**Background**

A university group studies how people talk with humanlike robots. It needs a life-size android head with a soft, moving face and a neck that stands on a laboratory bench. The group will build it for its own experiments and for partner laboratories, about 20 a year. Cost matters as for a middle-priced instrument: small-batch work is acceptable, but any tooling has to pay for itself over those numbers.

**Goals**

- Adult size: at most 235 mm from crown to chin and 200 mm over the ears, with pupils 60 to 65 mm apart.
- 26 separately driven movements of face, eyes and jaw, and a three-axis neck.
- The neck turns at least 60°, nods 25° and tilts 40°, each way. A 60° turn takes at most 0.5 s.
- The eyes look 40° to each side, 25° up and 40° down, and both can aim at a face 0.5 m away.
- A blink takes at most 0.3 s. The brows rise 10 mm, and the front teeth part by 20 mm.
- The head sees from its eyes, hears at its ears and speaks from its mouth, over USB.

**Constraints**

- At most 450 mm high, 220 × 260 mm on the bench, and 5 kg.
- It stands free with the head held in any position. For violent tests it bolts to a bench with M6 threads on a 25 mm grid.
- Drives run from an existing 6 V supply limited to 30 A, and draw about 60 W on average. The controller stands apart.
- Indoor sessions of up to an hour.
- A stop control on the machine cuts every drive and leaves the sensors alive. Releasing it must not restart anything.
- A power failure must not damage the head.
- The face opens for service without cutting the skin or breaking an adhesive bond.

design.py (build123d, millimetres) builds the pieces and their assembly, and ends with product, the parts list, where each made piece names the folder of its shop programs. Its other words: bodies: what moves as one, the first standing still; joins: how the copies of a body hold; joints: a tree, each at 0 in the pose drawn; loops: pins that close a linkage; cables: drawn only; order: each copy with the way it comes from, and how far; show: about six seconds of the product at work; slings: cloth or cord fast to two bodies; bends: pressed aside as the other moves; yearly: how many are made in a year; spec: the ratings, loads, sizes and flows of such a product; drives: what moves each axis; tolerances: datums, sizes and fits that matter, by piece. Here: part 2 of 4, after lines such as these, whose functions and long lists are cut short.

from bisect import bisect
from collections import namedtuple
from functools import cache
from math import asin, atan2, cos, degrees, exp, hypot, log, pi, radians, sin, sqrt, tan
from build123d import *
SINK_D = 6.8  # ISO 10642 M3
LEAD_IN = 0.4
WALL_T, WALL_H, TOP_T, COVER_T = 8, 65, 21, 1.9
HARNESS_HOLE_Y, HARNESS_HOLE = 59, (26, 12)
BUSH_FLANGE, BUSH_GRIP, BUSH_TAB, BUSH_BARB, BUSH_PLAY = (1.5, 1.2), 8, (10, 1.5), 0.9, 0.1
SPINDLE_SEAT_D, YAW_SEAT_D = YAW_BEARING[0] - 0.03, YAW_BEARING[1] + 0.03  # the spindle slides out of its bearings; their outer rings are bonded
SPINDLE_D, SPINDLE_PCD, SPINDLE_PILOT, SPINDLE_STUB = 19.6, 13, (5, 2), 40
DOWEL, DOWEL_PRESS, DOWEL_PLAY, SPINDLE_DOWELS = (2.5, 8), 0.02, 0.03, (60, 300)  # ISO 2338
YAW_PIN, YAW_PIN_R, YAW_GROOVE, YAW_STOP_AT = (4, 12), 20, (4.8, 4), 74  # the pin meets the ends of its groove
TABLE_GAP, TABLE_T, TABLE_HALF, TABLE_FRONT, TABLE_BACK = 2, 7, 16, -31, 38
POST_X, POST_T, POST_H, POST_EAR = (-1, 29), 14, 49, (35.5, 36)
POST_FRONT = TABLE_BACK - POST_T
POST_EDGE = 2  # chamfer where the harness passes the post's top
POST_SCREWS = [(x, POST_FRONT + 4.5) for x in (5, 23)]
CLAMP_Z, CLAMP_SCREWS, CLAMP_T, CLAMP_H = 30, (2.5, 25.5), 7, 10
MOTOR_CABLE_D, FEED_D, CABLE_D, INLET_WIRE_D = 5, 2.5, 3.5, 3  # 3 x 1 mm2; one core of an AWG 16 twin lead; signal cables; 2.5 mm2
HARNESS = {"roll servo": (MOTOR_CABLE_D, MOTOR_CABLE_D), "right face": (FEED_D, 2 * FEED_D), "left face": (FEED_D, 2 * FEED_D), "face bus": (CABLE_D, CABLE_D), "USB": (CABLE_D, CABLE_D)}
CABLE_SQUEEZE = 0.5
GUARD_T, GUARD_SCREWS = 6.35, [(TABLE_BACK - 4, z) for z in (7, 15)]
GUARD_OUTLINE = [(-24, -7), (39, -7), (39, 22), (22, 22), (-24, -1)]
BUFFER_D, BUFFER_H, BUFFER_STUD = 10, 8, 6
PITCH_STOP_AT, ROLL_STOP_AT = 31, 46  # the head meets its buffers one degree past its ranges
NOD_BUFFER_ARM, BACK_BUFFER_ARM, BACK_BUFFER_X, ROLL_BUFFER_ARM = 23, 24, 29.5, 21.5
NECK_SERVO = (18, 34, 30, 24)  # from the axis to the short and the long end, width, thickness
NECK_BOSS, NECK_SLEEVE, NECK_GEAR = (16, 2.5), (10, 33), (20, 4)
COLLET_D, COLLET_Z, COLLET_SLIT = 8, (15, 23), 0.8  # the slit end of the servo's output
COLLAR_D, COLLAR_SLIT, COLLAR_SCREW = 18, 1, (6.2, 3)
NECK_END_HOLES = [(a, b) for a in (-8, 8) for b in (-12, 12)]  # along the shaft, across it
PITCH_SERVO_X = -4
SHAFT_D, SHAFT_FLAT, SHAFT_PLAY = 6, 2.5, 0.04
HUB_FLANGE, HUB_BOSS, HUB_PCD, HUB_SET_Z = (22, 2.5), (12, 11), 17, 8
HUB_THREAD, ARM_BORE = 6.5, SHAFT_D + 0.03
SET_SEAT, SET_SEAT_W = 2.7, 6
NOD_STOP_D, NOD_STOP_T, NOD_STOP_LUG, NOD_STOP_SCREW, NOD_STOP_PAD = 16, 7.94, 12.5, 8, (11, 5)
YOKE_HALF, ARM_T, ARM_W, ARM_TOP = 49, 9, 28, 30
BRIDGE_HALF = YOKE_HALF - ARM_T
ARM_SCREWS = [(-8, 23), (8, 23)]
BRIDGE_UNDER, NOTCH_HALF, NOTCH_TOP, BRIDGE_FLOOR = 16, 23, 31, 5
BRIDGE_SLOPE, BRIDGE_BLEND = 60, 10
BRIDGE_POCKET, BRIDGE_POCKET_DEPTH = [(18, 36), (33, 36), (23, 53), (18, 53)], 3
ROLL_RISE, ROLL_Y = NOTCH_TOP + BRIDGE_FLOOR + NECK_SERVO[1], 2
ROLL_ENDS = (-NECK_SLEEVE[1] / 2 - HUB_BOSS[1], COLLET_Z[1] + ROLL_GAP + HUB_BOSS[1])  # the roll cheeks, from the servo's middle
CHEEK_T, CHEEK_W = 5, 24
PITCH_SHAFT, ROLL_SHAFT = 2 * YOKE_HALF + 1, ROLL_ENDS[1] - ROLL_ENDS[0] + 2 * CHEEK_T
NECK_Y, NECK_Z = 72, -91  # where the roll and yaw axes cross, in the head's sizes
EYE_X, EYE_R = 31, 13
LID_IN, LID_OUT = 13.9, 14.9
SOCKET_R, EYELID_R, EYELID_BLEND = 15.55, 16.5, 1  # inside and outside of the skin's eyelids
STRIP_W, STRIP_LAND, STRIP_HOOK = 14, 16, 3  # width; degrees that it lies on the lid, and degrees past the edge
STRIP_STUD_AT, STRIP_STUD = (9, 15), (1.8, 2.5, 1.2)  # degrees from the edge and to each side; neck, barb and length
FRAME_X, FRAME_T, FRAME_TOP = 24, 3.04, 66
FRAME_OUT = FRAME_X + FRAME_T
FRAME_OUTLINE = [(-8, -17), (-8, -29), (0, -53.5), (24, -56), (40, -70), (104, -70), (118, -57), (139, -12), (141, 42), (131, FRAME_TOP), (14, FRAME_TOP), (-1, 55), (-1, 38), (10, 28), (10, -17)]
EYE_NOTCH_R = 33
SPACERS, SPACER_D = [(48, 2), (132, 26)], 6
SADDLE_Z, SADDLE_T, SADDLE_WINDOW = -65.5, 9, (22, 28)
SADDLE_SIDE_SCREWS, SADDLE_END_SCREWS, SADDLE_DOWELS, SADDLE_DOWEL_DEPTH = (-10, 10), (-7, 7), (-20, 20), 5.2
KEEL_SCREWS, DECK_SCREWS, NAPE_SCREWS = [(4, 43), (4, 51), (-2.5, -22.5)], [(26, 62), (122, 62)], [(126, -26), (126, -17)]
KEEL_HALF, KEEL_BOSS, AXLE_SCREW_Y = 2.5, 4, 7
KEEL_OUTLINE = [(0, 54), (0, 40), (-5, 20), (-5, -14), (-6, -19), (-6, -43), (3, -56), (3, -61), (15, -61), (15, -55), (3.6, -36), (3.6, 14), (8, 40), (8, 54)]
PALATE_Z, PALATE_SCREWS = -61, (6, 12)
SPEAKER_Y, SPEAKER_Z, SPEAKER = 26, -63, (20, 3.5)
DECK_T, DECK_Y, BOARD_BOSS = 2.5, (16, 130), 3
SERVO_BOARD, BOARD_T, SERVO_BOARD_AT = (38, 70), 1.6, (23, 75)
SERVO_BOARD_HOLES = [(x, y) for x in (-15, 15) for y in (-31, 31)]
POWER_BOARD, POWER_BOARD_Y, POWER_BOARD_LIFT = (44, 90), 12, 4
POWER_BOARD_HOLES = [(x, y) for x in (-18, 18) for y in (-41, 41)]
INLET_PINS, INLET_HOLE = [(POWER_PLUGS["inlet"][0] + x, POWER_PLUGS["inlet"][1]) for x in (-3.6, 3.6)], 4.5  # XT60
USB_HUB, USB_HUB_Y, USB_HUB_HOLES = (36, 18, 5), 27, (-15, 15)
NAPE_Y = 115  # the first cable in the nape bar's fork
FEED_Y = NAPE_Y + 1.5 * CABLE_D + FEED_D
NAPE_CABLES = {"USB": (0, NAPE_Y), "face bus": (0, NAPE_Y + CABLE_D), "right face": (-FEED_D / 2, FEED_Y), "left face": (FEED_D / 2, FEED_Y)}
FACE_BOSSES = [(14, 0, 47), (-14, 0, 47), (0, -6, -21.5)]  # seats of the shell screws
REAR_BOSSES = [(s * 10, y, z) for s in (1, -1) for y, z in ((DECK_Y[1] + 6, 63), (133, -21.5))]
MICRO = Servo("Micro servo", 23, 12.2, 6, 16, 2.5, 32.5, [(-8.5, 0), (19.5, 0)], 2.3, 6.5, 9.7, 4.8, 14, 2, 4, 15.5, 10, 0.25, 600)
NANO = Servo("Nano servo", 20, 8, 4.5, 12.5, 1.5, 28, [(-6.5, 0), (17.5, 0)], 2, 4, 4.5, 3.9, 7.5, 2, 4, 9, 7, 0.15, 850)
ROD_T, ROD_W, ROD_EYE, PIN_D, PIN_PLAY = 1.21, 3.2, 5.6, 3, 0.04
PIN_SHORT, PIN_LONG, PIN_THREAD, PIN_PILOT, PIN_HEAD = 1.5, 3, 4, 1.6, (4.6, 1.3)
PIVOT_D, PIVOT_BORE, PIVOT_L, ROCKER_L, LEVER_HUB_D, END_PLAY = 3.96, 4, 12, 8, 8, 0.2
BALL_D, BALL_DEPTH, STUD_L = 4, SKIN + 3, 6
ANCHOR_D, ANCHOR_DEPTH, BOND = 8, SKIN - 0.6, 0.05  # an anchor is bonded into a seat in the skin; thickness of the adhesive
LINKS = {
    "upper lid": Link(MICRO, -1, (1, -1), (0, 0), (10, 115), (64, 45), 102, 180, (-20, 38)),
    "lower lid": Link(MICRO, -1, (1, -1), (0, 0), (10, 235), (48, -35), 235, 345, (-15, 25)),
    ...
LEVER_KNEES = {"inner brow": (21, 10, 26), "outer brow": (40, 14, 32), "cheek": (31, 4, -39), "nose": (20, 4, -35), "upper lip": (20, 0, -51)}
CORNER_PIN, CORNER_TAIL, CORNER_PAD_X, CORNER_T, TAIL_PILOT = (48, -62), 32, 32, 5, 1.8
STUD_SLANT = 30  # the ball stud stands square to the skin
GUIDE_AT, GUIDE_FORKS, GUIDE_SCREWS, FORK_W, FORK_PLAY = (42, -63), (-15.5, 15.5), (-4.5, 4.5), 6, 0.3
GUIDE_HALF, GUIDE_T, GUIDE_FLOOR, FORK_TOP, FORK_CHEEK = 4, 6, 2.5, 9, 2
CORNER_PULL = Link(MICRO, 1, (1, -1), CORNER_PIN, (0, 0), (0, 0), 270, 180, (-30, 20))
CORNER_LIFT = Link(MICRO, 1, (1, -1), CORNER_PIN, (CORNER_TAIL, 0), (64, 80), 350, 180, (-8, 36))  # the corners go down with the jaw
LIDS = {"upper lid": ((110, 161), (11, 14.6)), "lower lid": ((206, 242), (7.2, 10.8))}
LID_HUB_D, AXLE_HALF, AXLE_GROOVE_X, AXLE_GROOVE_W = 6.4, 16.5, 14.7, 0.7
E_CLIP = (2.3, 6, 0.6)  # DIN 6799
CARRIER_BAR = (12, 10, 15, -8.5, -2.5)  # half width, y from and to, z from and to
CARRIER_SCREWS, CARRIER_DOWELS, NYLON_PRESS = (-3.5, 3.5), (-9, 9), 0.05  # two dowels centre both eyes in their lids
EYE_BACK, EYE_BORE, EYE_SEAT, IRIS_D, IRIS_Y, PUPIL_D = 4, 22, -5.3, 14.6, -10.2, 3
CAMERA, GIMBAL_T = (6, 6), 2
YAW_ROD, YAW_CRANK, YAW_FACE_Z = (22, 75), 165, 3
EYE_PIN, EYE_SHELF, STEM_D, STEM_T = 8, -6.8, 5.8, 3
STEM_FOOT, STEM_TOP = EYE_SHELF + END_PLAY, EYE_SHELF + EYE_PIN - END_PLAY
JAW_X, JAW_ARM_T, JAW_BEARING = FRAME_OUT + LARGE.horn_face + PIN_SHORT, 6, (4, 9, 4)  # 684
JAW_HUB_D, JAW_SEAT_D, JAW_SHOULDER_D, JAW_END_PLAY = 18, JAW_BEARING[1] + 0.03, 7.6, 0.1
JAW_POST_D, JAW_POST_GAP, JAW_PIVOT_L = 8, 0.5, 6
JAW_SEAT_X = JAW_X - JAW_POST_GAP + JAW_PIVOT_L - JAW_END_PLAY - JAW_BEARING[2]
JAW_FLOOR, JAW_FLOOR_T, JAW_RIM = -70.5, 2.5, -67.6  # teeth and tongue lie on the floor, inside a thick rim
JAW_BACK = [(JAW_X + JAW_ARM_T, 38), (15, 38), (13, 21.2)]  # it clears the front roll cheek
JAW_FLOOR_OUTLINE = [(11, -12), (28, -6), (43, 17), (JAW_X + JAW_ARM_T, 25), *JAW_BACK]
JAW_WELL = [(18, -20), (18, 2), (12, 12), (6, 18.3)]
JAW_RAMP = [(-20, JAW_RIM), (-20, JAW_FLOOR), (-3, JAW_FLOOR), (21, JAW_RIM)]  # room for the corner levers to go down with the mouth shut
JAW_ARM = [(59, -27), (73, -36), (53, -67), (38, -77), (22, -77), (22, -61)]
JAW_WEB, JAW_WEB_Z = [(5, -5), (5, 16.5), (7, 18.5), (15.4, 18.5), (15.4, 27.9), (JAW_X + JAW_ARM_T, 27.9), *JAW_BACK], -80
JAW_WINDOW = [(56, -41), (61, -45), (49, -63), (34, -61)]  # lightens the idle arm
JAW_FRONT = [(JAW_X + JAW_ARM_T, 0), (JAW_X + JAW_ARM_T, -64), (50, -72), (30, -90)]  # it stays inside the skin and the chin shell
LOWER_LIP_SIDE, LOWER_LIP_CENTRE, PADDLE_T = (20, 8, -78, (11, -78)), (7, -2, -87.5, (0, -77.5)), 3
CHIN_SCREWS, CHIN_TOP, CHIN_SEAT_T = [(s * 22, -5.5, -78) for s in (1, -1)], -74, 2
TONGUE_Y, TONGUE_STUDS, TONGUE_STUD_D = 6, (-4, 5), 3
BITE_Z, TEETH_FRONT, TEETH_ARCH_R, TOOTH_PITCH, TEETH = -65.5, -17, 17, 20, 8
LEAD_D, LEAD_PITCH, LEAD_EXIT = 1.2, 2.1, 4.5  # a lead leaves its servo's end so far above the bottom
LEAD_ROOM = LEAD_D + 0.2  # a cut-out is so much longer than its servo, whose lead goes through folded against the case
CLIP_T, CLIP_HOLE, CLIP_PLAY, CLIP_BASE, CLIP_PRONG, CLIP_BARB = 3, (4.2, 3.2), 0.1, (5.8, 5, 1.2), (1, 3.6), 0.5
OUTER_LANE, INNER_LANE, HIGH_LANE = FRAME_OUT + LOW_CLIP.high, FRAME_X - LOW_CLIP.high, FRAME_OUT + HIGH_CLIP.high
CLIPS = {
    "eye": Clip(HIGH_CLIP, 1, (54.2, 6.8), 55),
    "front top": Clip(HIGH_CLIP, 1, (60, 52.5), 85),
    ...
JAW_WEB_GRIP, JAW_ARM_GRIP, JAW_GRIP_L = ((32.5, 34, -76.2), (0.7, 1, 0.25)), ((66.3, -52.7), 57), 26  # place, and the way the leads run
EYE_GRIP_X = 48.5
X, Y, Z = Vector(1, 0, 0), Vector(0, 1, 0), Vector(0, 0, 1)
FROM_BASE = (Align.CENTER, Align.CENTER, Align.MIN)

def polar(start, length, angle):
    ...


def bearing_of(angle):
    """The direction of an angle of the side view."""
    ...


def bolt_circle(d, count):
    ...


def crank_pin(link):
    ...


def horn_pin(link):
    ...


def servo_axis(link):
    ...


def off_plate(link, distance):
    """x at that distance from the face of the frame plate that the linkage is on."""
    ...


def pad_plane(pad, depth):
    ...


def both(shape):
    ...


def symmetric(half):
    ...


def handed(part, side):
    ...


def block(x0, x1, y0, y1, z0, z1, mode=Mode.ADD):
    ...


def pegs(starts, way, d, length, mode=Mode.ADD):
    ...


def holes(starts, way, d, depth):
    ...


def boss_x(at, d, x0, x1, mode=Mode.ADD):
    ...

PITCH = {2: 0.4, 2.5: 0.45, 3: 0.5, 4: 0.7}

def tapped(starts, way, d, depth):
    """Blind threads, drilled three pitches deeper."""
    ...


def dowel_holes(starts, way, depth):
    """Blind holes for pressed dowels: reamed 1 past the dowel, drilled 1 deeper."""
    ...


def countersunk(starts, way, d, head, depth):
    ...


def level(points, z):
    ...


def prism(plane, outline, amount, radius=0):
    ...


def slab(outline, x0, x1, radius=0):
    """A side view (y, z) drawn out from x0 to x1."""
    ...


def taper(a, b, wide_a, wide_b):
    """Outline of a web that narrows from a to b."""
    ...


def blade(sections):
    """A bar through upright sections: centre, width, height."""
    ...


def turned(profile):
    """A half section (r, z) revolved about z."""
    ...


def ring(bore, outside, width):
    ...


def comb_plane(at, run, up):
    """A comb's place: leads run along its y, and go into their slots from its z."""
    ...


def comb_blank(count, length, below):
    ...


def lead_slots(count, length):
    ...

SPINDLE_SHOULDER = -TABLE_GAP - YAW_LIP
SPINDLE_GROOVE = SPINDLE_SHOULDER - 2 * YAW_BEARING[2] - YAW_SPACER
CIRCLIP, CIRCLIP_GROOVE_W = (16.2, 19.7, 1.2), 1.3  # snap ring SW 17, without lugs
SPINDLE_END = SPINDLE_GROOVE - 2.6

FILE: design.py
SPINDLE_TIP = SPINDLE_END - SPINDLE_STUB


def spindle_dowels():
    return [polar((0, 0), SPINDLE_PCD / 2, angle) for angle in SPINDLE_DOWELS]


def make_yaw_spindle():
    stub, seat, pilot = (SHAFT_D - SHAFT_PLAY) / 2, SPINDLE_SEAT_D / 2, (SPINDLE_PILOT[0] - SHAFT_PLAY) / 2
    with BuildPart() as spindle:
        below = [(0, SPINDLE_TIP), (stub - LEAD_IN, SPINDLE_TIP), (stub, SPINDLE_TIP + LEAD_IN), (stub, SPINDLE_END), (seat - LEAD_IN, SPINDLE_END), (seat, SPINDLE_END + LEAD_IN), (seat, SPINDLE_SHOULDER), (SPINDLE_D / 2, SPINDLE_SHOULDER)]
        add(turned(below + [(SPINDLE_D / 2, 0), (pilot, 0), (pilot, SPINDLE_PILOT[1] - LEAD_IN), (pilot - LEAD_IN, SPINDLE_PILOT[1]), (0, SPINDLE_PILOT[1])]))
        with Locations((0, 0, SPINDLE_GROOVE - CIRCLIP_GROOVE_W)):
            add(ring(CIRCLIP[0], SPINDLE_D, CIRCLIP_GROOVE_W), mode=Mode.SUBTRACT)
        block(SHAFT_FLAT, 4, -4, 4, SPINDLE_TIP, SPINDLE_END - 0.3, Mode.SUBTRACT)
        tapped(level(bolt_circle(SPINDLE_PCD, 3), 0), -Z, 2.5, 5)
        dowel_holes(level(spindle_dowels(), 0), -Z, DOWEL[1] / 2)
    return spindle.part


def pitch_servo_screws():
    return [(PITCH_SERVO_X + a, b) for a, b in NECK_END_HOLES]


def make_turntable():
    wing = POST_FRONT - 2
    with BuildPart() as table:
        with BuildSketch() as plan:
            Polygon((-TABLE_HALF, TABLE_FRONT), (TABLE_HALF, TABLE_FRONT), (TABLE_HALF, wing), (POST_X[1], wing), (POST_X[1], TABLE_BACK), (-TABLE_HALF, TABLE_BACK), align=None)
            fillet(plan.vertices().sort_by_distance((TABLE_HALF, wing, 0))[0], 8)
        extrude(amount=TABLE_T)
        countersunk([(0, 0, 0)], Z, SPINDLE_PILOT[0], SPINDLE_PILOT[0] + 2 * LEAD_IN, TABLE_T)
        holes(level(bolt_circle(SPINDLE_PCD, 3) + pitch_servo_screws(), 0), Z, 2.9, TABLE_T)
        holes(level(bolt_circle(SPINDLE_PCD, 3), TABLE_T), -Z, 5, 3)
        holes(level(pitch_servo_screws(), 0), Z, 5, 3)
        holes(level(POST_SCREWS, 0), Z, 4.5, TABLE_T)
        holes(level(POST_SCREWS, 0), Z, 8, 3)
        holes(level(spindle_dowels(), 0), Z, DOWEL[0] - DOWEL_PRESS, TABLE_T)
        holes([(0, YAW_PIN_R, 0)], Z, YAW_PIN[0] - DOWEL_PRESS, TABLE_T)
    return table.part


NOD_STOP_X = PITCH_SERVO_X + COLLET_Z[0]


def post_slope(arm):
    """A point (y, z) of the post's slope, which lies square to the bridge as that leans back onto its buffer."""
    return polar(polar((0, NECK_SERVO[1]), ARM_W / 2 + BUFFER_H, -PITCH_STOP_AT), arm, 90 - PITCH_STOP_AT)


def post_outline():
    y, z = post_slope(0)
    lean = tan(radians(PITCH_STOP_AT))
    return [(POST_FRONT, 0), (TABLE_BACK, 0), (TABLE_BACK, POST_H - POST_EDGE), (TABLE_BACK - POST_EDGE, POST_H), (y + (POST_H - z) * lean, POST_H), (POST_FRONT, z + (POST_FRONT - y) / lean)]


def pitch_buffers():
    """Seat and direction of the buffers for the bridge and for the nod stop."""
    return [((BACK_BUFFER_X, *post_slope(BACK_BUFFER_ARM)), bearing_of(180 - PITCH_STOP_AT)), ((NOD_STOP_X + NOD_STOP_T / 2, POST_FRONT, NECK_SERVO[1] - NOD_BUFFER_ARM), -Y)]


def post_threads():
    """Start, direction, size and depth of each blind thread in the harness post."""
    at, out = pitch_buffers()[1]
    threads = [((x, y, 0), Z, 4, 9.5) for x, y in POST_SCREWS] + [((POST_X[1], y, z), -X, 3, 7) for y, z in GUARD_SCREWS]
    return threads + [((x, TABLE_BACK, CLAMP_Z), -Y, 3, 7) for x in CLAMP_SCREWS] + [(at, -out, 3, BUFFER_STUD + 1)]


def make_harness_post():
    (ear_x, ear_z), (at, out) = POST_EAR, pitch_buffers()[0]
    with BuildPart() as post:
        add(slab(post_outline(), POST_X[0], ear_x))
        block(POST_X[1], ear_x, POST_FRONT, TABLE_BACK, 0, ear_z, Mode.SUBTRACT)
        for start, way, d, depth in post_threads():
            tapped([start], way, d, depth)
        holes([at], -out, 3, POST_T)
    return post.part


def clamp_x(name):
    """Where a cable lies in the clamp."""
    widths = [wide for wide, _ in HARNESS.values()]
    k = list(HARNESS).index(name)
    return (sum(POST_X) - sum(widths) + widths[k]) / 2 + sum(widths[:k])


def make_harness_bush(half):
    # The two halves close on the cables once their plugs are through the pedestal's top, and snap into its slot
    (length, width), (rim, flange), (tab_w, tab_t) = HARNESS_HOLE, BUSH_FLANGE, BUSH_TAB
    y, under = width / 2 - BUSH_PLAY, -TOP_T - BUSH_PLAY
    tab = [(y - tab_t, 0), (y, 0), (y, under), (y + BUSH_BARB, under), (y + BUSH_BARB, under - 0.5), (y - 0.3, under - 3), (y - tab_t, under - 3)]
    with BuildPart() as bush:
        with BuildSketch():
            SlotOverall(length + 2 * rim, width + 2 * rim)
        extrude(amount=flange)
        with BuildSketch():
            SlotOverall(length - 2 * BUSH_PLAY, 2 * y)
        extrude(amount=-BUSH_GRIP)
        split(bisect_by=Plane((0, 0, 0), z_dir=Y * half))
        add(slab([(half * y, z) for y, z in tab], -tab_w / 2, tab_w / 2))
        for name, (wide, deep) in HARNESS.items():
            with Locations((clamp_x(name) - sum(POST_X) / 2, 0)):
                Box(wide, deep - CABLE_SQUEEZE - 2 * BUSH_PLAY, 2 * BUSH_GRIP, mode=Mode.SUBTRACT)
    return bush.part


def make_harness_clamp():
    with BuildPart() as clamp:
        block(*POST_X, 0, CLAMP_T, -CLAMP_H / 2, CLAMP_H / 2)
        for name, (wide, deep) in HARNESS.items():
            with Locations((clamp_x(name), 0)):
                Box(wide, 2 * (deep - CABLE_SQUEEZE), CLAMP_H, mode=Mode.SUBTRACT)
        holes([(x, 0, 0) for x in CLAMP_SCREWS], Y, 3.4, CLAMP_T)
    return clamp.part


def make_cable_guard():
    with BuildPart() as guard:
        add(prism(Plane.XY, GUARD_OUTLINE, GUARD_T, 2))
        countersunk(level(GUARD_SCREWS, GUARD_T), -Z, 3.4, SINK_D, GUARD_T)
    return guard.part


def shaft(length, flats, seats):
    with BuildPart() as bar:
        Cylinder((SHAFT_D - SHAFT_PLAY) / 2, length)
        chamfer(bar.edges().filter_by(GeomType.CIRCLE), LEAD_IN)
        for z0, z1 in flats:
            block(SHAFT_FLAT, SHAFT_D, -SHAFT_D, SHAFT_D, z0, z1, Mode.SUBTRACT)
        for z0, z1 in seats:
            block(-SET_SEAT, -SHAFT_D, -SHAFT_D, SHAFT_D, z0, z1, Mode.SUBTRACT)
    return bar.part


def set_seats(flange):
    """From and to of the set screws' seats, for hubs whose flanges lie so far from the shaft's middle."""
    return [(s * (flange - HUB_SET_Z) - SET_SEAT_W / 2, s * (flange - HUB_SET_Z) + SET_SEAT_W / 2) for s in (-1, 1)]


# The end of the long flat stops against the servo's sleeve, whose collet the nod stop draws tight on the shaft.
PITCH_FLATS = [(-PITCH_SHAFT / 2, HUB_BOSS[1] + 1 - BRIDGE_HALF), (PITCH_SERVO_X - NECK_SLEEVE[1] / 2, PITCH_SHAFT / 2)]
ROLL_FLATS = [(-ROLL_SHAFT / 2, ROLL_SHAFT / 2)]
PITCH_SEATS, ROLL_SEATS = set_seats(BRIDGE_HALF), set_seats(ROLL_SHAFT / 2 - CHEEK_T)


def make_pitch_shaft():
    return shaft(PITCH_SHAFT, PITCH_FLATS, PITCH_SEATS)


def nod_stop_blank():
    r, (wide, thick) = NOD_STOP_D / 2, NOD_STOP_PAD
    near, far = (polar(polar((0, 0), POST_FRONT - BUFFER_H, -PITCH_STOP_AT), NOD_BUFFER_ARM + s * wide / 2, -90 - PITCH_STOP_AT) for s in (-1, 1))
    with BuildPart() as blank:
        with BuildSketch():
            Circle(r)
            Rectangle(NOD_STOP_LUG, NOD_STOP_D, align=(Align.MIN, Align.CENTER))
            Polygon((1 - r, 0), polar(far, -thick, -PITCH_STOP_AT), far, near, (near[0], 0), align=None)
        extrude(amount=NOD_STOP_T)
    return blank.part


def make_nod_stop():
    """Slit collar on the pitch servo's collet; its tail lands flat on a buffer when the head sinks forward without power."""
    with BuildPart() as stop:
        add(nod_stop_blank())
        Hole(COLLET_D / 2)
        holes([(NOD_STOP_SCREW, 0, NOD_STOP_T / 2)], Y, 4.3, NOD_STOP_D / 2)
        holes([(NOD_STOP_SCREW, 0, NOD_STOP_T / 2)], -Y, 4, NOD_STOP_D / 2)
        block(0, NOD_STOP_LUG, -COLLAR_SLIT / 2, COLLAR_SLIT / 2, 0, NOD_STOP_T, Mode.SUBTRACT)
    return stop.part


def make_roll_shaft():
    return shaft(ROLL_SHAFT, ROLL_FLATS, ROLL_SEATS)


def hub_arm(width, top, thick, screws, screw_hole):
    """A round-ended arm that takes a flange hub at its origin; the shaft's end pilots it."""
    with BuildPart() as arm:
        with BuildSketch():
            Circle(width / 2)
            Rectangle(width, top, align=(Align.CENTER, Align.MIN))
        extrude(amount=thick)
        holes(level(bolt_circle(HUB_PCD, 4), 0), Z, 2.5, HUB_THREAD)
        holes(level(bolt_circle(HUB_PCD, 4), 0), Z, 2.5 - PITCH[2.5], thick)
        holes(level(screws, 0), Z, screw_hole, thick)
        countersunk([(0, 0, 0)], Z, ARM_BORE, ARM_BORE + 2 * LEAD_IN, thick)
    return arm.part


def make_yoke_arm():
    return hub_arm(ARM_W, ARM_TOP, ARM_T, ARM_SCREWS, 4.5)


CHEEK_SCREWS = [(x, SADDLE_Z - NECK_Z) for x in SADDLE_END_SCREWS]


def make_roll_cheek():
    return hub_arm(CHEEK_W, SADDLE_Z + SADDLE_T / 2 - NECK_Z, CHEEK_T, CHEEK_SCREWS, 3.4)


ROLL_SEAT, ROLL_SLOT_HALF = NOTCH_TOP + BRIDGE_FLOOR, NECK_SERVO[2] / 2 + 0.3
ROLL_SERVO_SCREWS = [(b, ROLL_Y + a) for a, b in NECK_END_HOLES]


def roll_buffer_seat(arm):
    """A point (x, z) of the bridge's shoulder, which lies square to the saddle as the head leans onto its buffer"""
    return polar(polar((0, ROLL_RISE), SADDLE_Z - SADDLE_T / 2 - NECK_Z - BUFFER_H, 90 - ROLL_STOP_AT), arm, -ROLL_STOP_AT)


def roll_buffers():
    (x, z), (u, w) = roll_buffer_seat(ROLL_BUFFER_ARM), polar((0, 0), 1, 90 - ROLL_STOP_AT)
    return [((s * x, ROLL_Y, z), Vector(s * u, 0, w)) for s in (1, -1)]


BRIDGE_SHOULDER = [roll_buffer_seat(ROLL_BUFFER_ARM + s * (BUFFER_D / 2 + 1)) for s in (1, -1)]
BRIDGE_TOP = BRIDGE_SHOULDER[1][1]


def bridge_profile():
    flank = BRIDGE_SHOULDER[0][0]
    knee = ARM_TOP + (BRIDGE_HALF - flank) * tan(radians(BRIDGE_SLOPE))
    half = [(BRIDGE_HALF, BRIDGE_UNDER), (BRIDGE_HALF, ARM_TOP), (flank, knee), *BRIDGE_SHOULDER]
    with BuildSketch(Plane.XZ.offset(ARM_W / 2)) as front:
        Polygon(*half, *[(-x, z) for x, z in half[::-1]], align=None)
        fillet(front.vertices().group_by(Axis.Y)[2], BRIDGE_BLEND)
    return front.sketch


def make_bridge():
    with BuildPart() as bridge:
        extrude(bridge_profile(), ARM_W, dir=Y)
        block(-NOTCH_HALF, NOTCH_HALF, -ARM_W, ARM_W, 0, NOTCH_TOP, Mode.SUBTRACT)
        block(-ROLL_SLOT_HALF, ROLL_SLOT_HALF, -ARM_W, ARM_W, ROLL_SEAT, BRIDGE_TOP, Mode.SUBTRACT)
        add(both(prism(Plane.XZ.offset(ARM_W / 2 - BRIDGE_POCKET_DEPTH), BRIDGE_POCKET, BRIDGE_POCKET_DEPTH, 3)), mode=Mode.SUBTRACT)
        holes(level(ROLL_SERVO_SCREWS, NOTCH_TOP), Z, 2.9, BRIDGE_FLOOR)
        holes(level(ROLL_SERVO_SCREWS, NOTCH_TOP), Z, 5, 2.5)
        for s in (1, -1):
            tapped([(s * BRIDGE_HALF, y, z) for y, z in ARM_SCREWS], X * -s, 4, 9)
        for at, out in roll_buffers():
            tapped([at], -out, 3, BUFFER_STUD + 1)
    return bridge.part


def saddle_threads():
    return [((s * FRAME_X, y, 0), X * -s) for s in (1, -1) for y in SADDLE_SIDE_SCREWS] + [((x, y, 0), way) for y, way in zip(ROLL_ENDS, (Y, -Y)) for x in SADDLE_END_SCREWS]


def make_saddle():
    with BuildPart() as saddle:
        with BuildSketch():
            with Locations((0, sum(ROLL_ENDS) / 2)):
                Rectangle(2 * FRAME_X, ROLL_ENDS[1] - ROLL_ENDS[0])
            RectangleRounded(*SADDLE_WINDOW, 5, mode=Mode.SUBTRACT)
        extrude(amount=SADDLE_T / 2, both=True)
        for start, way in saddle_threads():
            tapped([start], way, 3, 8)
        for s in (1, -1):
            dowel_holes([(s * FRAME_X, y, 0) for y in SADDLE_DOWELS], X * -s, SADDLE_DOWEL_DEPTH)
    return saddle.part


# ---------------------------------------------------------------- frame
def plate_links(side):
    return [link for link in (*LINKS.values(), CORNER_PULL, CORNER_LIFT) if side in link.sides]


def plate_clips(side):
    return [clip for clip in CLIPS.values() if side in clip.sides]


def ear_holes(link):
    return [polar(polar(servo_axis(link), x, link.body), y, link.body + 90) for x, y in link.servo.holes]


def guide_screws():
    return [(GUIDE_AT[0] + y, GUIDE_AT[1]) for y in GUIDE_SCREWS]


def plate_threads(side):
    """Size and place of each tapped hole in a frame plate."""
    return [(link.servo.screw_d, at) for link in plate_links(side) for at in ear_holes(link)] + [(3, LINKS[name].pivot) for name in LEVER_KNEES] + [(2, at) for at in guide_screws()]


SADDLE_SCREWS, PLATE_DOWELS = ([(NECK_Y + ROLL_Y + y, SADDLE_Z) for y in row] for row in (SADDLE_SIDE_SCREWS, SADDLE_DOWELS))


def make_frame_plate(side):
    """Drawn flat: x is the head's y, and y its z."""
    across = "eye pitch" if side > 0 else "lip centre"
    with BuildPart() as plate:
        with BuildSketch() as flat:
            Polygon(*FRAME_OUTLINE, align=None)
            with BuildSketch(mode=Mode.SUBTRACT):
                Circle(EYE_NOTCH_R)
                split(bisect_by=Plane.YZ.offset(3))
            fillet(flat.vertices(), 2)
            for link in plate_links(side):
                servo = link.servo
                with Locations(Pos(polar(servo_axis(link), servo.length / 2 - servo.end, link.body)) * Rot(0, 0, link.body)):
                    RectangleRounded(servo.length + LEAD_ROOM, servo.width + 0.4, 0.8, mode=Mode.SUBTRACT)
            for link in (LINKS[name] for name in LIDS):  # the lids' rod pins go in through these notches
                with Locations(polar(servo_axis(link), MICRO.horn_r / 2, link.horn)):
                    SlotCenterToCenter(MICRO.horn_r, PIN_HEAD[0] + 0.4, link.horn, mode=Mode.SUBTRACT)
            with Locations(*[Pos(clip.at) * Rot(0, 0, clip.run - 90) for clip in plate_clips(side)]):
                Rectangle(*CLIP_HOLE, mode=Mode.SUBTRACT)
        extrude(amount=FRAME_T)
        for d, at in plate_threads(side):
            holes([(*at, 0)], Z, d, FRAME_T)
        holes(level(KEEL_SCREWS + DECK_SCREWS + NAPE_SCREWS + SADDLE_SCREWS + SPACERS + [LINKS["jaw"].pivot], 0), Z, 3.4, FRAME_T)
        holes(level([horn_pin(LINKS[across])], 0), Z, PIN_HEAD[0] + 0.6, FRAME_T)  # a rod pin goes in through this, on its key
        holes(level(PLATE_DOWELS, 0), Z, DOWEL[0] + DOWEL_PLAY, FRAME_T)
    return plate.part


def make_lead_clip(comb):
    """Stands on a frame plate at z = 0; its two prongs snap through the plate."""
    half, under, (prong, slit_top) = CLIP_HOLE[0] / 2 - CLIP_PLAY, -FRAME_T - CLIP_PLAY, CLIP_PRONG
    barb, tip = CLIP_HOLE[0] / 2 + CLIP_BARB, under - 1.9
    stem = [(half - 0.2, tip), (barb, under - 0.3), (barb, under), (half, under), (half, comb.high)]
    with BuildPart() as clip:
        add(prism(Plane.XZ.offset(-CLIP_T / 2), symmetric(stem), CLIP_T))
        Box(*CLIP_BASE, align=FROM_BASE)
        block(prong - half, half - prong, -CLIP_BASE[1], CLIP_BASE[1], tip, slit_top, Mode.SUBTRACT)
        with Locations((0, 0, comb.high)):
            add(comb_blank(comb.slots, CLIP_T, 3.3))
            add(lead_slots(comb.slots, CLIP_T), mode=Mode.SUBTRACT)
    return clip.part


def make_frame_spacer():
    with BuildPart() as spacer:
        Cylinder(SPACER_D / 2, 2 * FRAME_X)
        for s in (1, -1):
            tapped([(0, 0, s * FRAME_X)], Z * -s, 3, 7)
    return spacer.part


JAW_POST_L = JAW_X - JAW_POST_GAP - FRAME_OUT


def make_jaw_post():
    with BuildPart() as post:
        pegs([(0, 0, 0)], Z, JAW_POST_D, JAW_POST_L)
        chamfer(post.edges().sort_by(Axis.Z)[-1], LEAD_IN)
        tapped([(0, 0, 0)], Z, 3, 7)
        tapped([(0, 0, JAW_POST_L)], -Z, 3, 7)
    return post.part


def side_pilots(screws):
    """Pilot holes for the tapping screws that come through both frame plates."""
    for s in (1, -1):
        holes([(s * FRAME_X, y, z) for y, z in screws], X * -s, 2.3, 8.5)


def make_keel():
    rocker, (speaker_d, speaker_t) = LINKS["lip centre"].pivot, SPEAKER
    with BuildPart() as keel:
        add(slab(KEEL_OUTLINE, -KEEL_HALF, KEEL_HALF))
        add(slab([(0, 39.5), (8, 39.5), (8, 54.5), (0, 54.5)], -FRAME_X, FRAME_X, 1.5))
        add(slab([(-6, -26), (2, -26), (2, -18.5), (-6, -18.5)], -FRAME_X, FRAME_X, 1))
        boss_x((0, 0), 7, -KEEL_BOSS, KEEL_BOSS)
        pegs([(0, 0, 0)], -Y, 6.6, AXLE_SCREW_Y)
        boss_x(rocker, 8, -KEEL_HALF - 1, KEEL_HALF + 0.4)
        block(-KEEL_HALF, KEEL_HALF, 14.8, 18, SPEAKER_Z, -57)
        pegs([(0, SPEAKER_Y, SPEAKER_Z + 1)], -Z, speaker_d + 2.4, speaker_t + 1)
        holes([(0, SPEAKER_Y, SPEAKER_Z)], -Z, speaker_d + 0.2, speaker_t)
        holes([(0, SPEAKER_Y, SPEAKER_Z)], Z, speaker_d - 5, 1)
        boss_x((0, 0), PIN_D, -KEEL_BOSS, KEEL_BOSS, Mode.SUBTRACT)
        holes([(0, 0, 0)], -Y, 3 - PITCH[3], AXLE_SCREW_Y)
        boss_x(rocker, 2.4, -5, 5, Mode.SUBTRACT)
        side_pilots(KEEL_SCREWS)
        holes(FACE_BOSSES, Y, 2.3, 10)
        holes([(0, y, PALATE_Z) for y in PALATE_SCREWS], Z, 1.7, 5.5)
    return keel.part


def servo_board_posts():
    return [(s * SERVO_BOARD_AT[0] + x, SERVO_BOARD_AT[1] + y) for s in (1, -1) for x, y in SERVO_BOARD_HOLES]


DECK_TOP = FRAME_TOP + 0.3 + DECK_T
BOARD_Z = DECK_TOP + BOARD_BOSS


def make_board_deck():
    (front, back), wing, reach = DECK_Y, SERVO_BOARD_AT[0] + SERVO_BOARD[0] / 2, SERVO_BOARD[1] / 2
    half = [(FRAME_X, front), (wing, SERVO_BOARD_AT[1] - reach), (wing, SERVO_BOARD_AT[1] + reach), (FRAME_X, back)]
    hub_posts = [(x, USB_HUB_Y) for x in USB_HUB_HOLES]
    with BuildPart() as deck:
        add(prism(Plane.XY.offset(DECK_TOP - DECK_T), half + [(-x, y) for x, y in half[::-1]], DECK_T))
        for s in (1, -1):
            block(s * (FRAME_X - 2.5), s * FRAME_X, front, back, 60, DECK_TOP)
            for y, z in DECK_SCREWS:
                block(s * (FRAME_X - 10), s * FRAME_X, y - 4, y + 4, z - 3.5, DECK_TOP)
        block(-15, 15, back - 3, back + 6, 59, DECK_TOP)
        pegs(level(servo_board_posts() + hub_posts, DECK_TOP), Z, 5.5, BOARD_BOSS)
        holes(level(servo_board_posts() + hub_posts, BOARD_Z), -Z, 1.7, 6)
        with BuildSketch(Plane.XY.offset(DECK_TOP)):
            with Locations((0, SERVO_BOARD_AT[1])):
                RectangleRounded(36, 52, 6)
            with Locations((0, NAPE_Y + 1)):
                RectangleRounded(11, 21, 2)
        extrude(amount=-DECK_T, mode=Mode.SUBTRACT)
        side_pilots(DECK_SCREWS)
        holes(REAR_BOSSES[::2], -Y, 2.3, 9)
    return deck.part


def make_nape_bar():
    _, back, z = REAR_BOSSES[1]
    with BuildPart() as bar:
        add(slab([(122, z - 8), (back - 3, z - 8), (back, z - 4), (back, z + 8), (122, z + 8)], -FRAME_X, FRAME_X, 1))
        block(-14, 14, 120, 126, z - 9, z + 9, Mode.SUBTRACT)
        with BuildSketch(Plane.XY.offset(z)):  # the cables clip into this fork from the front
            with Locations(NAPE_CABLES["face bus"]):
                Rectangle(10, 17)
                SlotOverall(3 * CABLE_D, CABLE_D, 90, mode=Mode.SUBTRACT)
                Rectangle(0.8 * CABLE_D, 10, align=(Align.CENTER, Align.MAX), mode=Mode.SUBTRACT)
            with Locations((0, FEED_Y)):
                RectangleRounded(2 * FEED_D, 2 * FEED_D, 0.5, mode=Mode.SUBTRACT)
        extrude(amount=3, both=True)
        side_pilots(NAPE_SCREWS)
        holes(REAR_BOSSES[1::2], -Y, 2.3, 9)
    return bar.part


def board(size, screw_holes, d):
    with BuildPart() as pcb:
        with BuildSketch():
            Rectangle(*size)
        extrude(amount=BOARD_T)
        holes(level(screw_holes, 0), Z, d, BOARD_T)
    return pcb.part


def make_servo_board():
    return board(SERVO_BOARD, SERVO_BOARD_HOLES, 2.7)


def make_power_board():
    with BuildPart() as pcb:
        add(board(POWER_BOARD, POWER_BOARD_HOLES, 3.2))
        holes(level(INLET_PINS, 0), Z, INLET_HOLE, BOARD_T)
    return pcb.part


# ---------------------------------------------------------------- levers and rods
def make_push_rod(length):
    with BuildPart() as rod:
        with BuildSketch() as flat:
            Rectangle(length, ROD_W, align=(Align.MIN, Align.CENTER))
            with Locations((0, 0), (length, 0)):
                Circle(ROD_EYE / 2)
            fillet([v for v in flat.vertices() if abs(v.Y) > 1], 2)
        extrude(amount=ROD_T / 2, both=True)
        with Locations((0, 0), (length, 0)):
            Hole(PIN_D / 2)
    return rod.part

def ball_tip(pad):
    """Paddle, neck and ball that reach a skin anchor, and the point inside the paddle where a blade ends."""
    with BuildPart() as tip:
        Sphere(BALL_D / 2)
        pegs([(0, 0, 0)], Z, 2.6, 3)
        pegs([(0, 0, 2.4)], Z, 6, 3)
    plane = pad_plane(pad, BALL_DEPTH)
    return plane * tip.part, plane.from_local_coords((0, 0, 3.9))


def lever_origin(link, side=1):
    return Vector(side * off_plate(link, 0), *link.pivot)


def make_lever(name, side):
    link = LINKS[name]
    pin, (tip, tip_root) = crank_pin(link), ball_tip(link.pad)
    near, far, rod_face = (off_plate(link, d) for d in (END_PLAY, PIVOT_L - END_PLAY, link.servo.horn_face + link.shim))
    with BuildPart() as lever:
        with Locations(-lever_origin(link)):
            boss_x(link.pivot, LEVER_HUB_D, near, far)
            add(slab(taper(link.pivot, pin, 7, 5), off_plate(link, 1.5), far))
            boss_x(pin, ROD_EYE, off_plate(link, 1.5), rod_face)
            add(blade([((off_plate(link, 4), *link.pivot), 6, 6.5), (LEVER_KNEES[name], 4, 5), (tip_root, 3.4, 3.6)]))
            add(tip)
            boss_x(link.pivot, PIVOT_BORE, off_plate(link, 0), off_plate(link, PIVOT_L), Mode.SUBTRACT)
            boss_x(pin, PIN_PILOT, rod_face, rod_face - link.face * (PIN_THREAD + 1), Mode.SUBTRACT)
    return handed(lever.part, side)


INNER_ROD_X = FRAME_X - MICRO.horn_face - PIN_SHORT  # the side of the inner rods that looks toward the middle
ROCKER_X = KEEL_HALF + 0.4


def make_lip_rocker():
    link = LINKS["lip centre"]
    pin, (tip, tip_root), near = crank_pin(link), ball_tip(link.pad), ROCKER_X + END_PLAY
    with BuildPart() as rocker:
        with Locations(-Vector(0, *link.pivot)):
            boss_x(link.pivot, LEVER_HUB_D, near, ROCKER_X + ROCKER_L - END_PLAY)
            add(slab(taper(link.pivot, pin, 7, 5), near, INNER_ROD_X))
            boss_x(pin, ROD_EYE, near, INNER_ROD_X)
            add(blade([((5, *link.pivot), 3.4, 6.5), ((5, -8, -47), 3.4, 6), (tip_root, 3.4, 3.6)]))
            add(tip)
            boss_x(link.pivot, PIVOT_BORE, 0, 12, Mode.SUBTRACT)
            boss_x(pin, PIN_PILOT, 0, INNER_ROD_X, Mode.SUBTRACT)
    return rocker.part


CORNER_FACE = off_plate(CORNER_PULL, MICRO.horn_face)


@cache
def corner_pad():
    """The place on the skin whose ball lies level with the corner lever."""
    z = CORNER_PIN[1]
    return (CORNER_PAD_X, 2 * z - pad_plane((CORNER_PAD_X, z), BALL_DEPTH).origin.Z)


STUD_WAY = Vector(*polar((0, 0), 1, STUD_SLANT - 90))
CORNER_BLADE = (0.15, PIN_LONG - 0.15)  # the lever's sides, from the horn's face


def corner_stud():
    """Seat of the ball stud, from the lever's pin."""
    at = pad_plane(corner_pad(), BALL_DEPTH).origin - STUD_WAY * STUD_L
    return (round(at.X - CORNER_FACE, 2), round(at.Y - CORNER_PIN[0], 2))


def make_corner_lever():
    (x, y), (inside, outside), tail = corner_stud(), CORNER_BLADE, CORNER_TAIL + 3
    near, far = (polar((x, y), s * 2.5, STUD_SLANT) for s in (-1, 1))
    heel = polar(near, 6.5, STUD_SLANT + 90)
    outline = [near, far, (outside, far[1] + outside - far[0]), (outside, 22), (0, 26.5), (0, tail), (-PIN_THREAD, tail), (-PIN_THREAD, 26), (inside, 19.5), (inside, heel[1] + inside - heel[0] - 2), heel]
    with BuildPart() as lever:
        with BuildSketch() as plan:
            Polygon(*outline, align=None)
            fillet([v for v in plan.vertices() if heel[1] + 1 < v.Y < tail - 1], 4)
        extrude(amount=CORNER_T / 2, both=True)
        holes([(0, 0, 0)], X, PIN_D, PIN_LONG)
        holes([(0, CORNER_TAIL, 0)], -X, TAIL_PILOT, PIN_THREAD)
        tapped([(x, y, 0)], -STUD_WAY, 2, 4)
    return lever.part


def make_corner_guide():
    """Stands on the frame plate at x = 0; the lever goes into its forks from below."""
    inside, outside = (MICRO.horn_face + x + s * FORK_PLAY / 2 for x, s in zip(CORNER_BLADE, (-1, 1)))
    tip, top = outside + FORK_CHEEK, FORK_TOP + 2.5
    slot = [(inside - LEAD_IN, -GUIDE_HALF), (inside, LEAD_IN - GUIDE_HALF), (inside, FORK_TOP), (outside, FORK_TOP), (outside, LEAD_IN - GUIDE_HALF), (outside + LEAD_IN, -GUIDE_HALF)]
    fork = [(0, -GUIDE_HALF), *slot, (tip, -GUIDE_HALF), (tip, top), (inside - 3, top), (inside - 6, GUIDE_HALF), (0, GUIDE_HALF)]
    with BuildPart() as guide:
        block(0, GUIDE_T, *GUIDE_FORKS, -GUIDE_HALF, GUIDE_HALF)
        for y in GUIDE_FORKS:
            add(prism(Plane.XZ.offset(y - FORK_W / 2), fork, FORK_W))
        holes([(0, y, 0) for y in GUIDE_SCREWS], X, 2.4, GUIDE_T)
        holes([(GUIDE_FLOOR, y, 0) for y in GUIDE_SCREWS], X, 4.4, GUIDE_T)
    return guide.part


# ---------------------------------------------------------------- eyes
LID_CRANK_X = FRAME_X - MICRO.horn_face + MICRO.horn_t + PIN_SHORT  # the lids' rods lie under their horns


def strip_place(name, side=1):
    """A lid strip's place: at the eye's centre, with its y through the lid's edge and its z over the lid."""
    start, end = LIDS[name][0]
    return Pos(side * EYE_X, 0, 0) * (Rot(end, 0, 0) * Rot(0, 180, 0) if name == "upper lid" else Rot(start, 0, 0))


def strip_studs():
    (back, aside), (neck, barb, length) = STRIP_STUD_AT, STRIP_STUD
    root, tip = LID_OUT + 0.2, LID_OUT - length
    stud = turned([(0, root), (neck / 2, root), (neck / 2, LID_IN + 0.5), (barb / 2, LID_IN + 0.2), (barb / 2, LID_IN - 0.1), (barb / 2 - 0.3, tip), (0, tip)])
    return [Rot(back - 90, 0, 0) * Rot(0, s * aside, 0) * stud for s in (1, -1)]


def make_lid_strip():
    # Shore A 70. The hook takes the pull of a blink; a fingernail unbuttons the studs, and the strip comes off with the skin.
    with BuildPart() as strip:
        for inside, arc in ((LID_OUT, STRIP_HOOK + STRIP_LAND), (LID_IN, STRIP_HOOK)):
            with BuildSketch(Plane.XY.rotated((-STRIP_HOOK, 0, 0))):
                Circle(SOCKET_R - BOND)
                Circle(inside, mode=Mode.SUBTRACT)
                Rectangle(STRIP_W, EYELID_R, align=(Align.CENTER, Align.MIN), mode=Mode.INTERSECT)
            revolve(axis=Axis.X, revolution_arc=arc)
        add(strip_studs())
    return strip.part


def make_lid(name, side):
    (start, end), (hub_from, hub_to) = LIDS[name]
    pin, clear = crank_pin(LINKS[name]), LID_HUB_D / 2 + 0.4
    with BuildPart() as lid:
        with BuildSketch(Plane.XY.rotated((start, 0, 0))):
            with Locations((EYE_X, 0)):
                Circle(LID_OUT)
            Polygon((hub_from, clear), (EYE_X, clear), (EYE_X, 6.6), (hub_from, 6.6), align=None)
            with Locations((EYE_X, 0)):
                Circle(LID_IN, mode=Mode.SUBTRACT)
            split(bisect_by=Plane.XZ.offset(-clear), keep=Keep.BOTTOM)
            Polygon((hub_from, 2), (hub_to, 2), (hub_to, clear), (hub_from, clear), align=None)
        revolve(axis=Axis.X, revolution_arc=end - start)
        boss_x((0, 0), LID_HUB_D, hub_from, hub_to)
        with BuildPart():
            boss_x(pin, ROD_EYE - 0.6, LID_CRANK_X, LID_CRANK_X + 5)
            add(slab(taper(polar((0, 0), clear + 0.5, LINKS[name].crank[1]), pin, 3, 4.4), LID_CRANK_X, LID_CRANK_X + 5))
            with Locations((EYE_X, 0, 0)):
                Sphere(LID_IN + 0.3, mode=Mode.SUBTRACT)
        boss_x((0, 0), PIN_D, hub_from, hub_to, Mode.SUBTRACT)
        boss_x(pin, PIN_PILOT, LID_CRANK_X, LID_CRANK_X + 5, Mode.SUBTRACT)
        add([strip_place(name) * stud for stud in strip_studs()], mode=Mode.SUBTRACT)
    return handed(lid.part, side)


def make_eye_axle():
    """One axle through the keel carries the eye carrier and all four lids."""
    with BuildPart() as axle:
        Cylinder((PIN_D - SHAFT_PLAY) / 2, 2 * AXLE_HALF)
        chamfer(axle.edges().filter_by(GeomType.CIRCLE), LEAD_IN)
        with Locations((0, 0, AXLE_GROOVE_X), (0, 0, -AXLE_GROOVE_X - AXLE_GROOVE_W)):
            add(ring(*E_CLIP[:2], AXLE_GROOVE_W), mode=Mode.SUBTRACT)
    return axle.part


CARRIER_SCREW_Z = sum(CARRIER_BAR[3:]) / 2


def on_carrier(xs, back=0):
    """Places on the carrier's rear face, or so far behind it."""
    return [(x, CARRIER_BAR[2] + back, CARRIER_SCREW_Z) for x in xs]


def make_eye_carrier():
    half, front, back, low, high = CARRIER_BAR
    pin, near = crank_pin(LINKS["eye pitch"]), KEEL_BOSS + END_PLAY
    with BuildPart() as carrier:
        block(-half, half, front, back, low, high)
        for s in (1, -1):
            boss_x((0, 0), 6.6, s * near, s * INNER_ROD_X)
            add(slab(taper((0, 0), (front + 2, CARRIER_SCREW_Z), 6, 5), s * near, s * INNER_ROD_X))
        add(slab(taper((0, 0), pin, 6, 5), -near, -INNER_ROD_X))
        boss_x(pin, ROD_EYE, -near, -INNER_ROD_X)
        boss_x((0, 0), PIN_D, -half, half, Mode.SUBTRACT)
        boss_x(pin, PIN_PILOT, -half, 0, Mode.SUBTRACT)
        holes(on_carrier(CARRIER_SCREWS), -Y, 1.7, back - front)
        holes(on_carrier(CARRIER_DOWELS), -Y, DOWEL[0] - NYLON_PRESS, back - front)
    return carrier.part


YAW_SERVO_AT = polar((0, 0), *YAW_ROD)  # from the eye's centre
YAW_SEAT_Z, YAW_FRAME_T, HOLDER_TAB_T = YAW_FACE_Z - NANO.horn_face, 4, 5


def eye_grip():
    """Where the holder grips the lead of an eye's yaw servo."""
    return comb_plane((EYE_GRIP_X, YAW_SERVO_AT[1], YAW_SEAT_Z), Z, Y)


def make_eye_holder():
    """One bar carries both eyes and their yaw servos."""
    (x, y), (_, _, tab, low, high) = (EYE_X + YAW_SERVO_AT[0], YAW_SERVO_AT[1]), CARRIER_BAR
    middle, bottom = x + NANO.end - NANO.length / 2, YAW_SEAT_Z - YAW_FRAME_T
    with BuildPart() as holder:
        with BuildSketch(Plane.XY.offset(bottom)):
            with Locations((middle, y)):
                RectangleRounded(NANO.ear_length + 3, 2 * (y - tab), 2)
            with Locations((middle, y - NANO.width / 2 - 0.2)):  # a fork: the servo slides in from behind, its lead below the prong
                Rectangle(NANO.length + 0.4, 2 * NANO.width, align=(Align.CENTER, Align.MIN), mode=Mode.SUBTRACT)
        extrude(amount=YAW_FRAME_T)
        block(0, 14.2, tab, tab + HOLDER_TAB_T, low, high)
        block(0, 11.5, tab, tab + HOLDER_TAB_T, bottom - 2, low)
        block(12, 18, tab, y, low, YAW_SEAT_Z)
        block(12, EYE_X, tab, tab + 1.8, low, high)  # rib
        block(EYE_X - 2.5, EYE_X + 2.5, 0, tab + 2, STEM_FOOT, STEM_FOOT + STEM_T)
        add(slab([(tab - 3, STEM_FOOT), (tab, STEM_FOOT), (tab, bottom)], EYE_X - 2.5, EYE_X + 2.5))
        pegs([(EYE_X, 0, STEM_FOOT)], Z, STEM_D, STEM_TOP - STEM_FOOT)
        holes([(EYE_X, 0, STEM_TOP)], -Z, PIN_D, EYE_PIN)
        holes([(x - u, y, YAW_SEAT_Z) for u, _ in NANO.holes], -Z, 1.3, 5)
        with Locations(eye_grip()):
            add(comb_blank(2, YAW_FRAME_T, 4))
            add(lead_slots(1, YAW_FRAME_T), mode=Mode.SUBTRACT)
        mirror(about=Plane.YZ)
        holes(on_carrier(CARRIER_SCREWS), Y, 2.5, HOLDER_TAB_T)
        holes(on_carrier(CARRIER_DOWELS), Y, DOWEL[0], HOLDER_TAB_T)
    return holder.part


def make_eye_gimbal():
    x, y = polar((0, 0), NANO.horn_r, YAW_CRANK)
    with BuildPart() as gimbal:
        block(-EYE_R, EYE_R, EYE_SEAT, EYE_SEAT + GIMBAL_T, -EYE_R, EYE_R)
        block(-2.8, 2.8, EYE_SEAT, 2.8, -EYE_R, EYE_SHELF)
        for s in (1, -1):
            block(s * x - 2, s * x + 2, EYE_SEAT, y, YAW_FACE_Z - PIN_THREAD, YAW_FACE_Z)
            pegs([(s * x, y, YAW_FACE_Z)], -Z, 5, PIN_THREAD)
        pegs([(0, EYE_SEAT, 0)], Y, EYE_BORE - 0.2, EYE_R, Mode.INTERSECT)
        holes(level([(x, y), (-x, y)], YAW_FACE_Z), -Z, PIN_PILOT, PIN_THREAD)
        holes([(0, 0, EYE_SHELF)], -Z, PIN_PILOT, 6)
        holes([(0, EYE_SEAT, 0)], Y, CAMERA[0] + 0.1, GIMBAL_T)
    return gimbal.part


def make_eyeball():
    with BuildPart() as ball:
        Sphere(EYE_R, rotation=(90, 0, 0))
        split(bisect_by=Plane.XZ.offset(-EYE_BACK))
        inside = [(0, -EYE_BACK), (EYE_BORE / 2, -EYE_BACK), (EYE_BORE / 2, -EYE_SEAT), (9.4, -EYE_SEAT), (6, -IRIS_Y - 1.2), (3.2, -IRIS_Y - 1.2), (3.2, -IRIS_Y), (IRIS_D / 2, -IRIS_Y), (IRIS_D / 2, EYE_R), (0, EYE_R)]
        add(Plane.XZ * turned(inside), mode=Mode.SUBTRACT)
    return ball.part


def make_iris():
    """The dark window in front of the camera."""
    with BuildPart() as iris:
        Sphere(EYE_R, rotation=(90, 0, 0))
        pegs([(0, IRIS_Y, 0)], -Y, IRIS_D - 0.1, 5, Mode.INTERSECT)
        holes([(0, IRIS_Y, 0)], -Y, PUPIL_D, 5)
    return iris.part


# ---------------------------------------------------------------- jaw and mouth
JAW_ORIGIN = Vector(0, *LINKS["jaw"].pivot)
LOWER_LIPS = {"left lower lip": (1, LOWER_LIP_SIDE, (-1, 12)), "right lower lip": (-1, LOWER_LIP_SIDE, (-1, 12)), "centre lower lip": (-1, LOWER_LIP_CENTRE, (-2, 16))}


def jaw_grips():
    """Where the lower lip servos' leads are gripped: under the web, and behind the arm close by the pivot."""
    (web, way), (arm, run) = JAW_WEB_GRIP, JAW_ARM_GRIP
    way = Vector(way).normalized()
    return comb_plane(web, way, way.cross(way.cross(Z)).normalized()), comb_plane((HIGH_LANE, *arm), bearing_of(run), X)


def make_jaw():
    link, floor, outside = LINKS["jaw"], JAW_FLOOR - JAW_FLOOR_T, JAW_X + JAW_ARM_T
    (y, z), pin, back = link.pivot, crank_pin(link), JAW_BACK[0][1]
    with BuildPart() as jaw:
        with Locations(-JAW_ORIGIN):
            add(prism(Plane.XY.offset(floor), symmetric(JAW_FLOOR_OUTLINE), JAW_RIM - floor))
            add(prism(Plane.XY.offset(JAW_FLOOR), symmetric(JAW_WELL), JAW_RIM - JAW_FLOOR, 3), mode=Mode.SUBTRACT)
            add(both(slab(JAW_RAMP, JAW_WELL[2][0], outside)), mode=Mode.SUBTRACT)
            add(prism(Plane.XY.offset(JAW_WEB_Z), symmetric(JAW_WEB), floor - JAW_WEB_Z))
            add(slab([(back - 3, JAW_RIM), (back, JAW_RIM), (back, JAW_RIM - 2.5)], -outside, outside), mode=Mode.SUBTRACT)  # clears the frame plates
            add(both(slab(JAW_ARM, JAW_X, outside, 3)))
            add(slab(JAW_WINDOW, -JAW_X, -outside, 2), mode=Mode.SUBTRACT)
            add(prism(Plane.XZ.offset(-100), symmetric(JAW_FRONT), 130), mode=Mode.INTERSECT)
            add(slab(taper(link.pivot, pin, JAW_HUB_D - 1, 7.5), JAW_X, outside))
            boss_x(pin, 8, JAW_X, outside)
            boss_x(pin, PIN_PILOT, JAW_X, outside, Mode.SUBTRACT)
            for s in (1, -1):  # seats of the 684 bearings
                boss_x(link.pivot, JAW_HUB_D, s * JAW_X, s * outside)
                countersunk([(s * outside, y, z)], X * -s, JAW_SEAT_D, JAW_SEAT_D + 2 * LEAD_IN, outside - JAW_SEAT_X)
                boss_x(link.pivot, JAW_SHOULDER_D, s * JAW_X, s * outside, Mode.SUBTRACT)
            for s, (x, axis_y, axis_z, _), _ in LOWER_LIPS.values():
                for u, _ in NANO.holes:
                    near, far = (axis_y + u + d * (1 if u > 0 else -1) for d in (-1.8, 2.4 if u > 0 else 1.8))
                    block(s * (x - NANO.ear_t), s * (x - 5.2), near, far, axis_z - 3, floor + 1)
                    boss_x((axis_y + u, axis_z), 1.3, s * x, s * (x - 6), Mode.SUBTRACT)
            for x, seat, height in CHIN_SCREWS:
                block(x - 3, x + 3, seat, seat + 5, height - 3, floor + 1)
            holes(CHIN_SCREWS, Y, 1.7, 5)
            holes([(0, TONGUE_Y + y, JAW_FLOOR) for y in TONGUE_STUDS], -Z, TONGUE_STUD_D, JAW_FLOOR_T)
            holes([(0, TONGUE_Y + y, floor) for y in TONGUE_STUDS], -Z, TONGUE_STUD_D + 1.6, floor - JAW_WEB_Z)
            web_grip, arm_grip = jaw_grips()
            add(both(arm_grip * Pos(-LEAD_PITCH / 2, 0, 0) * comb_blank(3, JAW_GRIP_L, HIGH_LANE - JAW_X)))
            add([*both(arm_grip * lead_slots(2, JAW_GRIP_L)), *both(web_grip * lead_slots(2, 20))], mode=Mode.SUBTRACT)
    return jaw.part


def make_lip_paddle(place, side):
    x, y, z, pad = place
    tip, tip_root = ball_tip(pad)
    face = x - NANO.horn_face
    with BuildPart() as paddle:
        with Locations((-face, -y, -z)):
            add(slab([(y - 3.4, z - 3.4), (y + NANO.horn_r + 2.6, z - 2.3), (y + NANO.horn_r + 2.6, z + 2.3), (y - 3.4, z + 3.4)], face - PADDLE_T, face, 2.2))
            add(blade([((face - PADDLE_T / 2, y, z), PADDLE_T, 6), (tip_root, PADDLE_T, 3.6)]))
            add(tip)
            boss_x((y, z), 2.3, face - 5, face, Mode.SUBTRACT)
            boss_x((y, z), 4.6, face - 6, face - PADDLE_T, Mode.SUBTRACT)
            boss_x((y + NANO.horn_r, z), 2.3, face - 5, face, Mode.SUBTRACT)
            block(face, face + 5, y - 6, y + 5, z - 6, z + 6, Mode.SUBTRACT)
    return handed(paddle.part, side)


def teeth_row(radius, bite, root, gum):
    """Front teeth on an arch, from the bite to the gum."""
    sweep = TEETH * TOOTH_PITCH
    with BuildPart() as row:
        with BuildSketch(Plane.XZ.rotated((0, 0, 270 - sweep / 2))):
            with Locations((radius - 2, (root + gum) / 2)):
                RectangleRounded(4.6, abs(gum - root), 0.5)
        revolve(axis=Axis.Z, revolution_arc=sweep)
        with BuildPart(mode=Mode.PRIVATE) as tooth:
            Box(3, 0.94 * radians(TOOTH_PITCH) * (radius - 3), abs(root - bite) + 1)
            fillet(tooth.edges(), 0.9)
        with Locations((0, 0, (bite + root) / 2 + (0.5 if gum > bite else -0.5))):
            with PolarLocations(radius - 1.7, TEETH, 270 - sweep / 2 + TOOTH_PITCH / 2, sweep):
                add(tooth.part)
    return row.part


TEETH_Y = TEETH_FRONT + TEETH_ARCH_R


def make_upper_teeth():
    palate, back = PALATE_Z - BITE_Z, PALATE_SCREWS[1] + 2.4 - TEETH_Y
    with BuildPart() as teeth:
        add(teeth_row(TEETH_ARCH_R, 0.2, palate - 0.6, palate + 2.4))
        with BuildSketch(Plane.XY.offset(palate - 2)):  # a palate fills the arch, and runs back in a channel round the keel
            Circle(TEETH_ARCH_R - 2)
            split(bisect_by=Plane.XZ.offset(2))
            with Locations((0, back)):
                Rectangle(10.4, back + 4, align=(Align.CENTER, Align.MAX))
        extrude(amount=4)
        block(-KEEL_HALF - 0.3, KEEL_HALF + 0.3, PALATE_SCREWS[0] - 3.4 - TEETH_Y, back, palate, palate + 2, Mode.SUBTRACT)
        holes([(0, y - TEETH_Y, palate) for y in PALATE_SCREWS], -Z, 2.5, 2)
    return teeth.part


def make_lower_teeth():
    with BuildPart() as teeth:
        add(teeth_row(TEETH_ARCH_R - 1, -0.2, JAW_FLOOR - BITE_Z + 1.6, JAW_FLOOR - BITE_Z))
        with BuildSketch(Plane.XY.offset(JAW_FLOOR - BITE_Z)):
            Circle(TEETH_ARCH_R - 4)
            split(bisect_by=Plane.XZ.offset(6))
        extrude(amount=1)
    return teeth.part


def make_tongue():
    with BuildPart() as tongue:
        for z, shrink in ((0, 0), (1.8, 0.8), (3, 3)):
            with BuildSketch(Plane.XY.offset(z)):
                Ellipse(10 - shrink, 11.5 - shrink)
        loft()
        r = TONGUE_STUD_D / 2
        with Locations(*[(0, y) for y in TONGUE_STUDS]):  # barbed studs button into the jaw
            add(turned([(0, 0), (0, -JAW_FLOOR_T - 2), (r - 0.5, -JAW_FLOOR_T - 2), (r + 0.5, -JAW_FLOOR_T), (r, -JAW_FLOOR_T), (r, 0)]))
    return tongue.part


# ---------------------------------------------------------------- bought parts
def spline_sketch(d):
    with BuildSketch() as teeth:
        Polygon(*[polar((0, 0), d / 2 - 0.25 * (k % 2), 7.2 * k) for k in range(50)], align=None)  # 25 teeth
    return teeth.sketch


def make_servo(servo):
    middle = servo.length / 2 - servo.end
    with BuildPart() as case:
        with BuildSketch(Plane.XY.offset(-servo.below)):
            with Locations((middle, 0)):
                RectangleRounded(servo.length, servo.width, 1)
        extrude(amount=servo.below + servo.top)
        with BuildSketch():
            with Locations((middle, 0)):
                RectangleRounded(servo.ear_length, servo.width, 1.5)
            with Locations(*servo.holes):
                Circle(servo.hole_d / 2, mode=Mode.SUBTRACT)
        extrude(amount=servo.ear_t)
        pegs([(0, 0, 0)], Z, servo.width - 0.8, servo.boss)
        pegs([(servo.width / 2, 0, 0)], Z, servo.width / 2, servo.boss)
        holes([(0, 0, 0)], Z, servo.spline_d + 0.1, servo.boss)
    return case.part
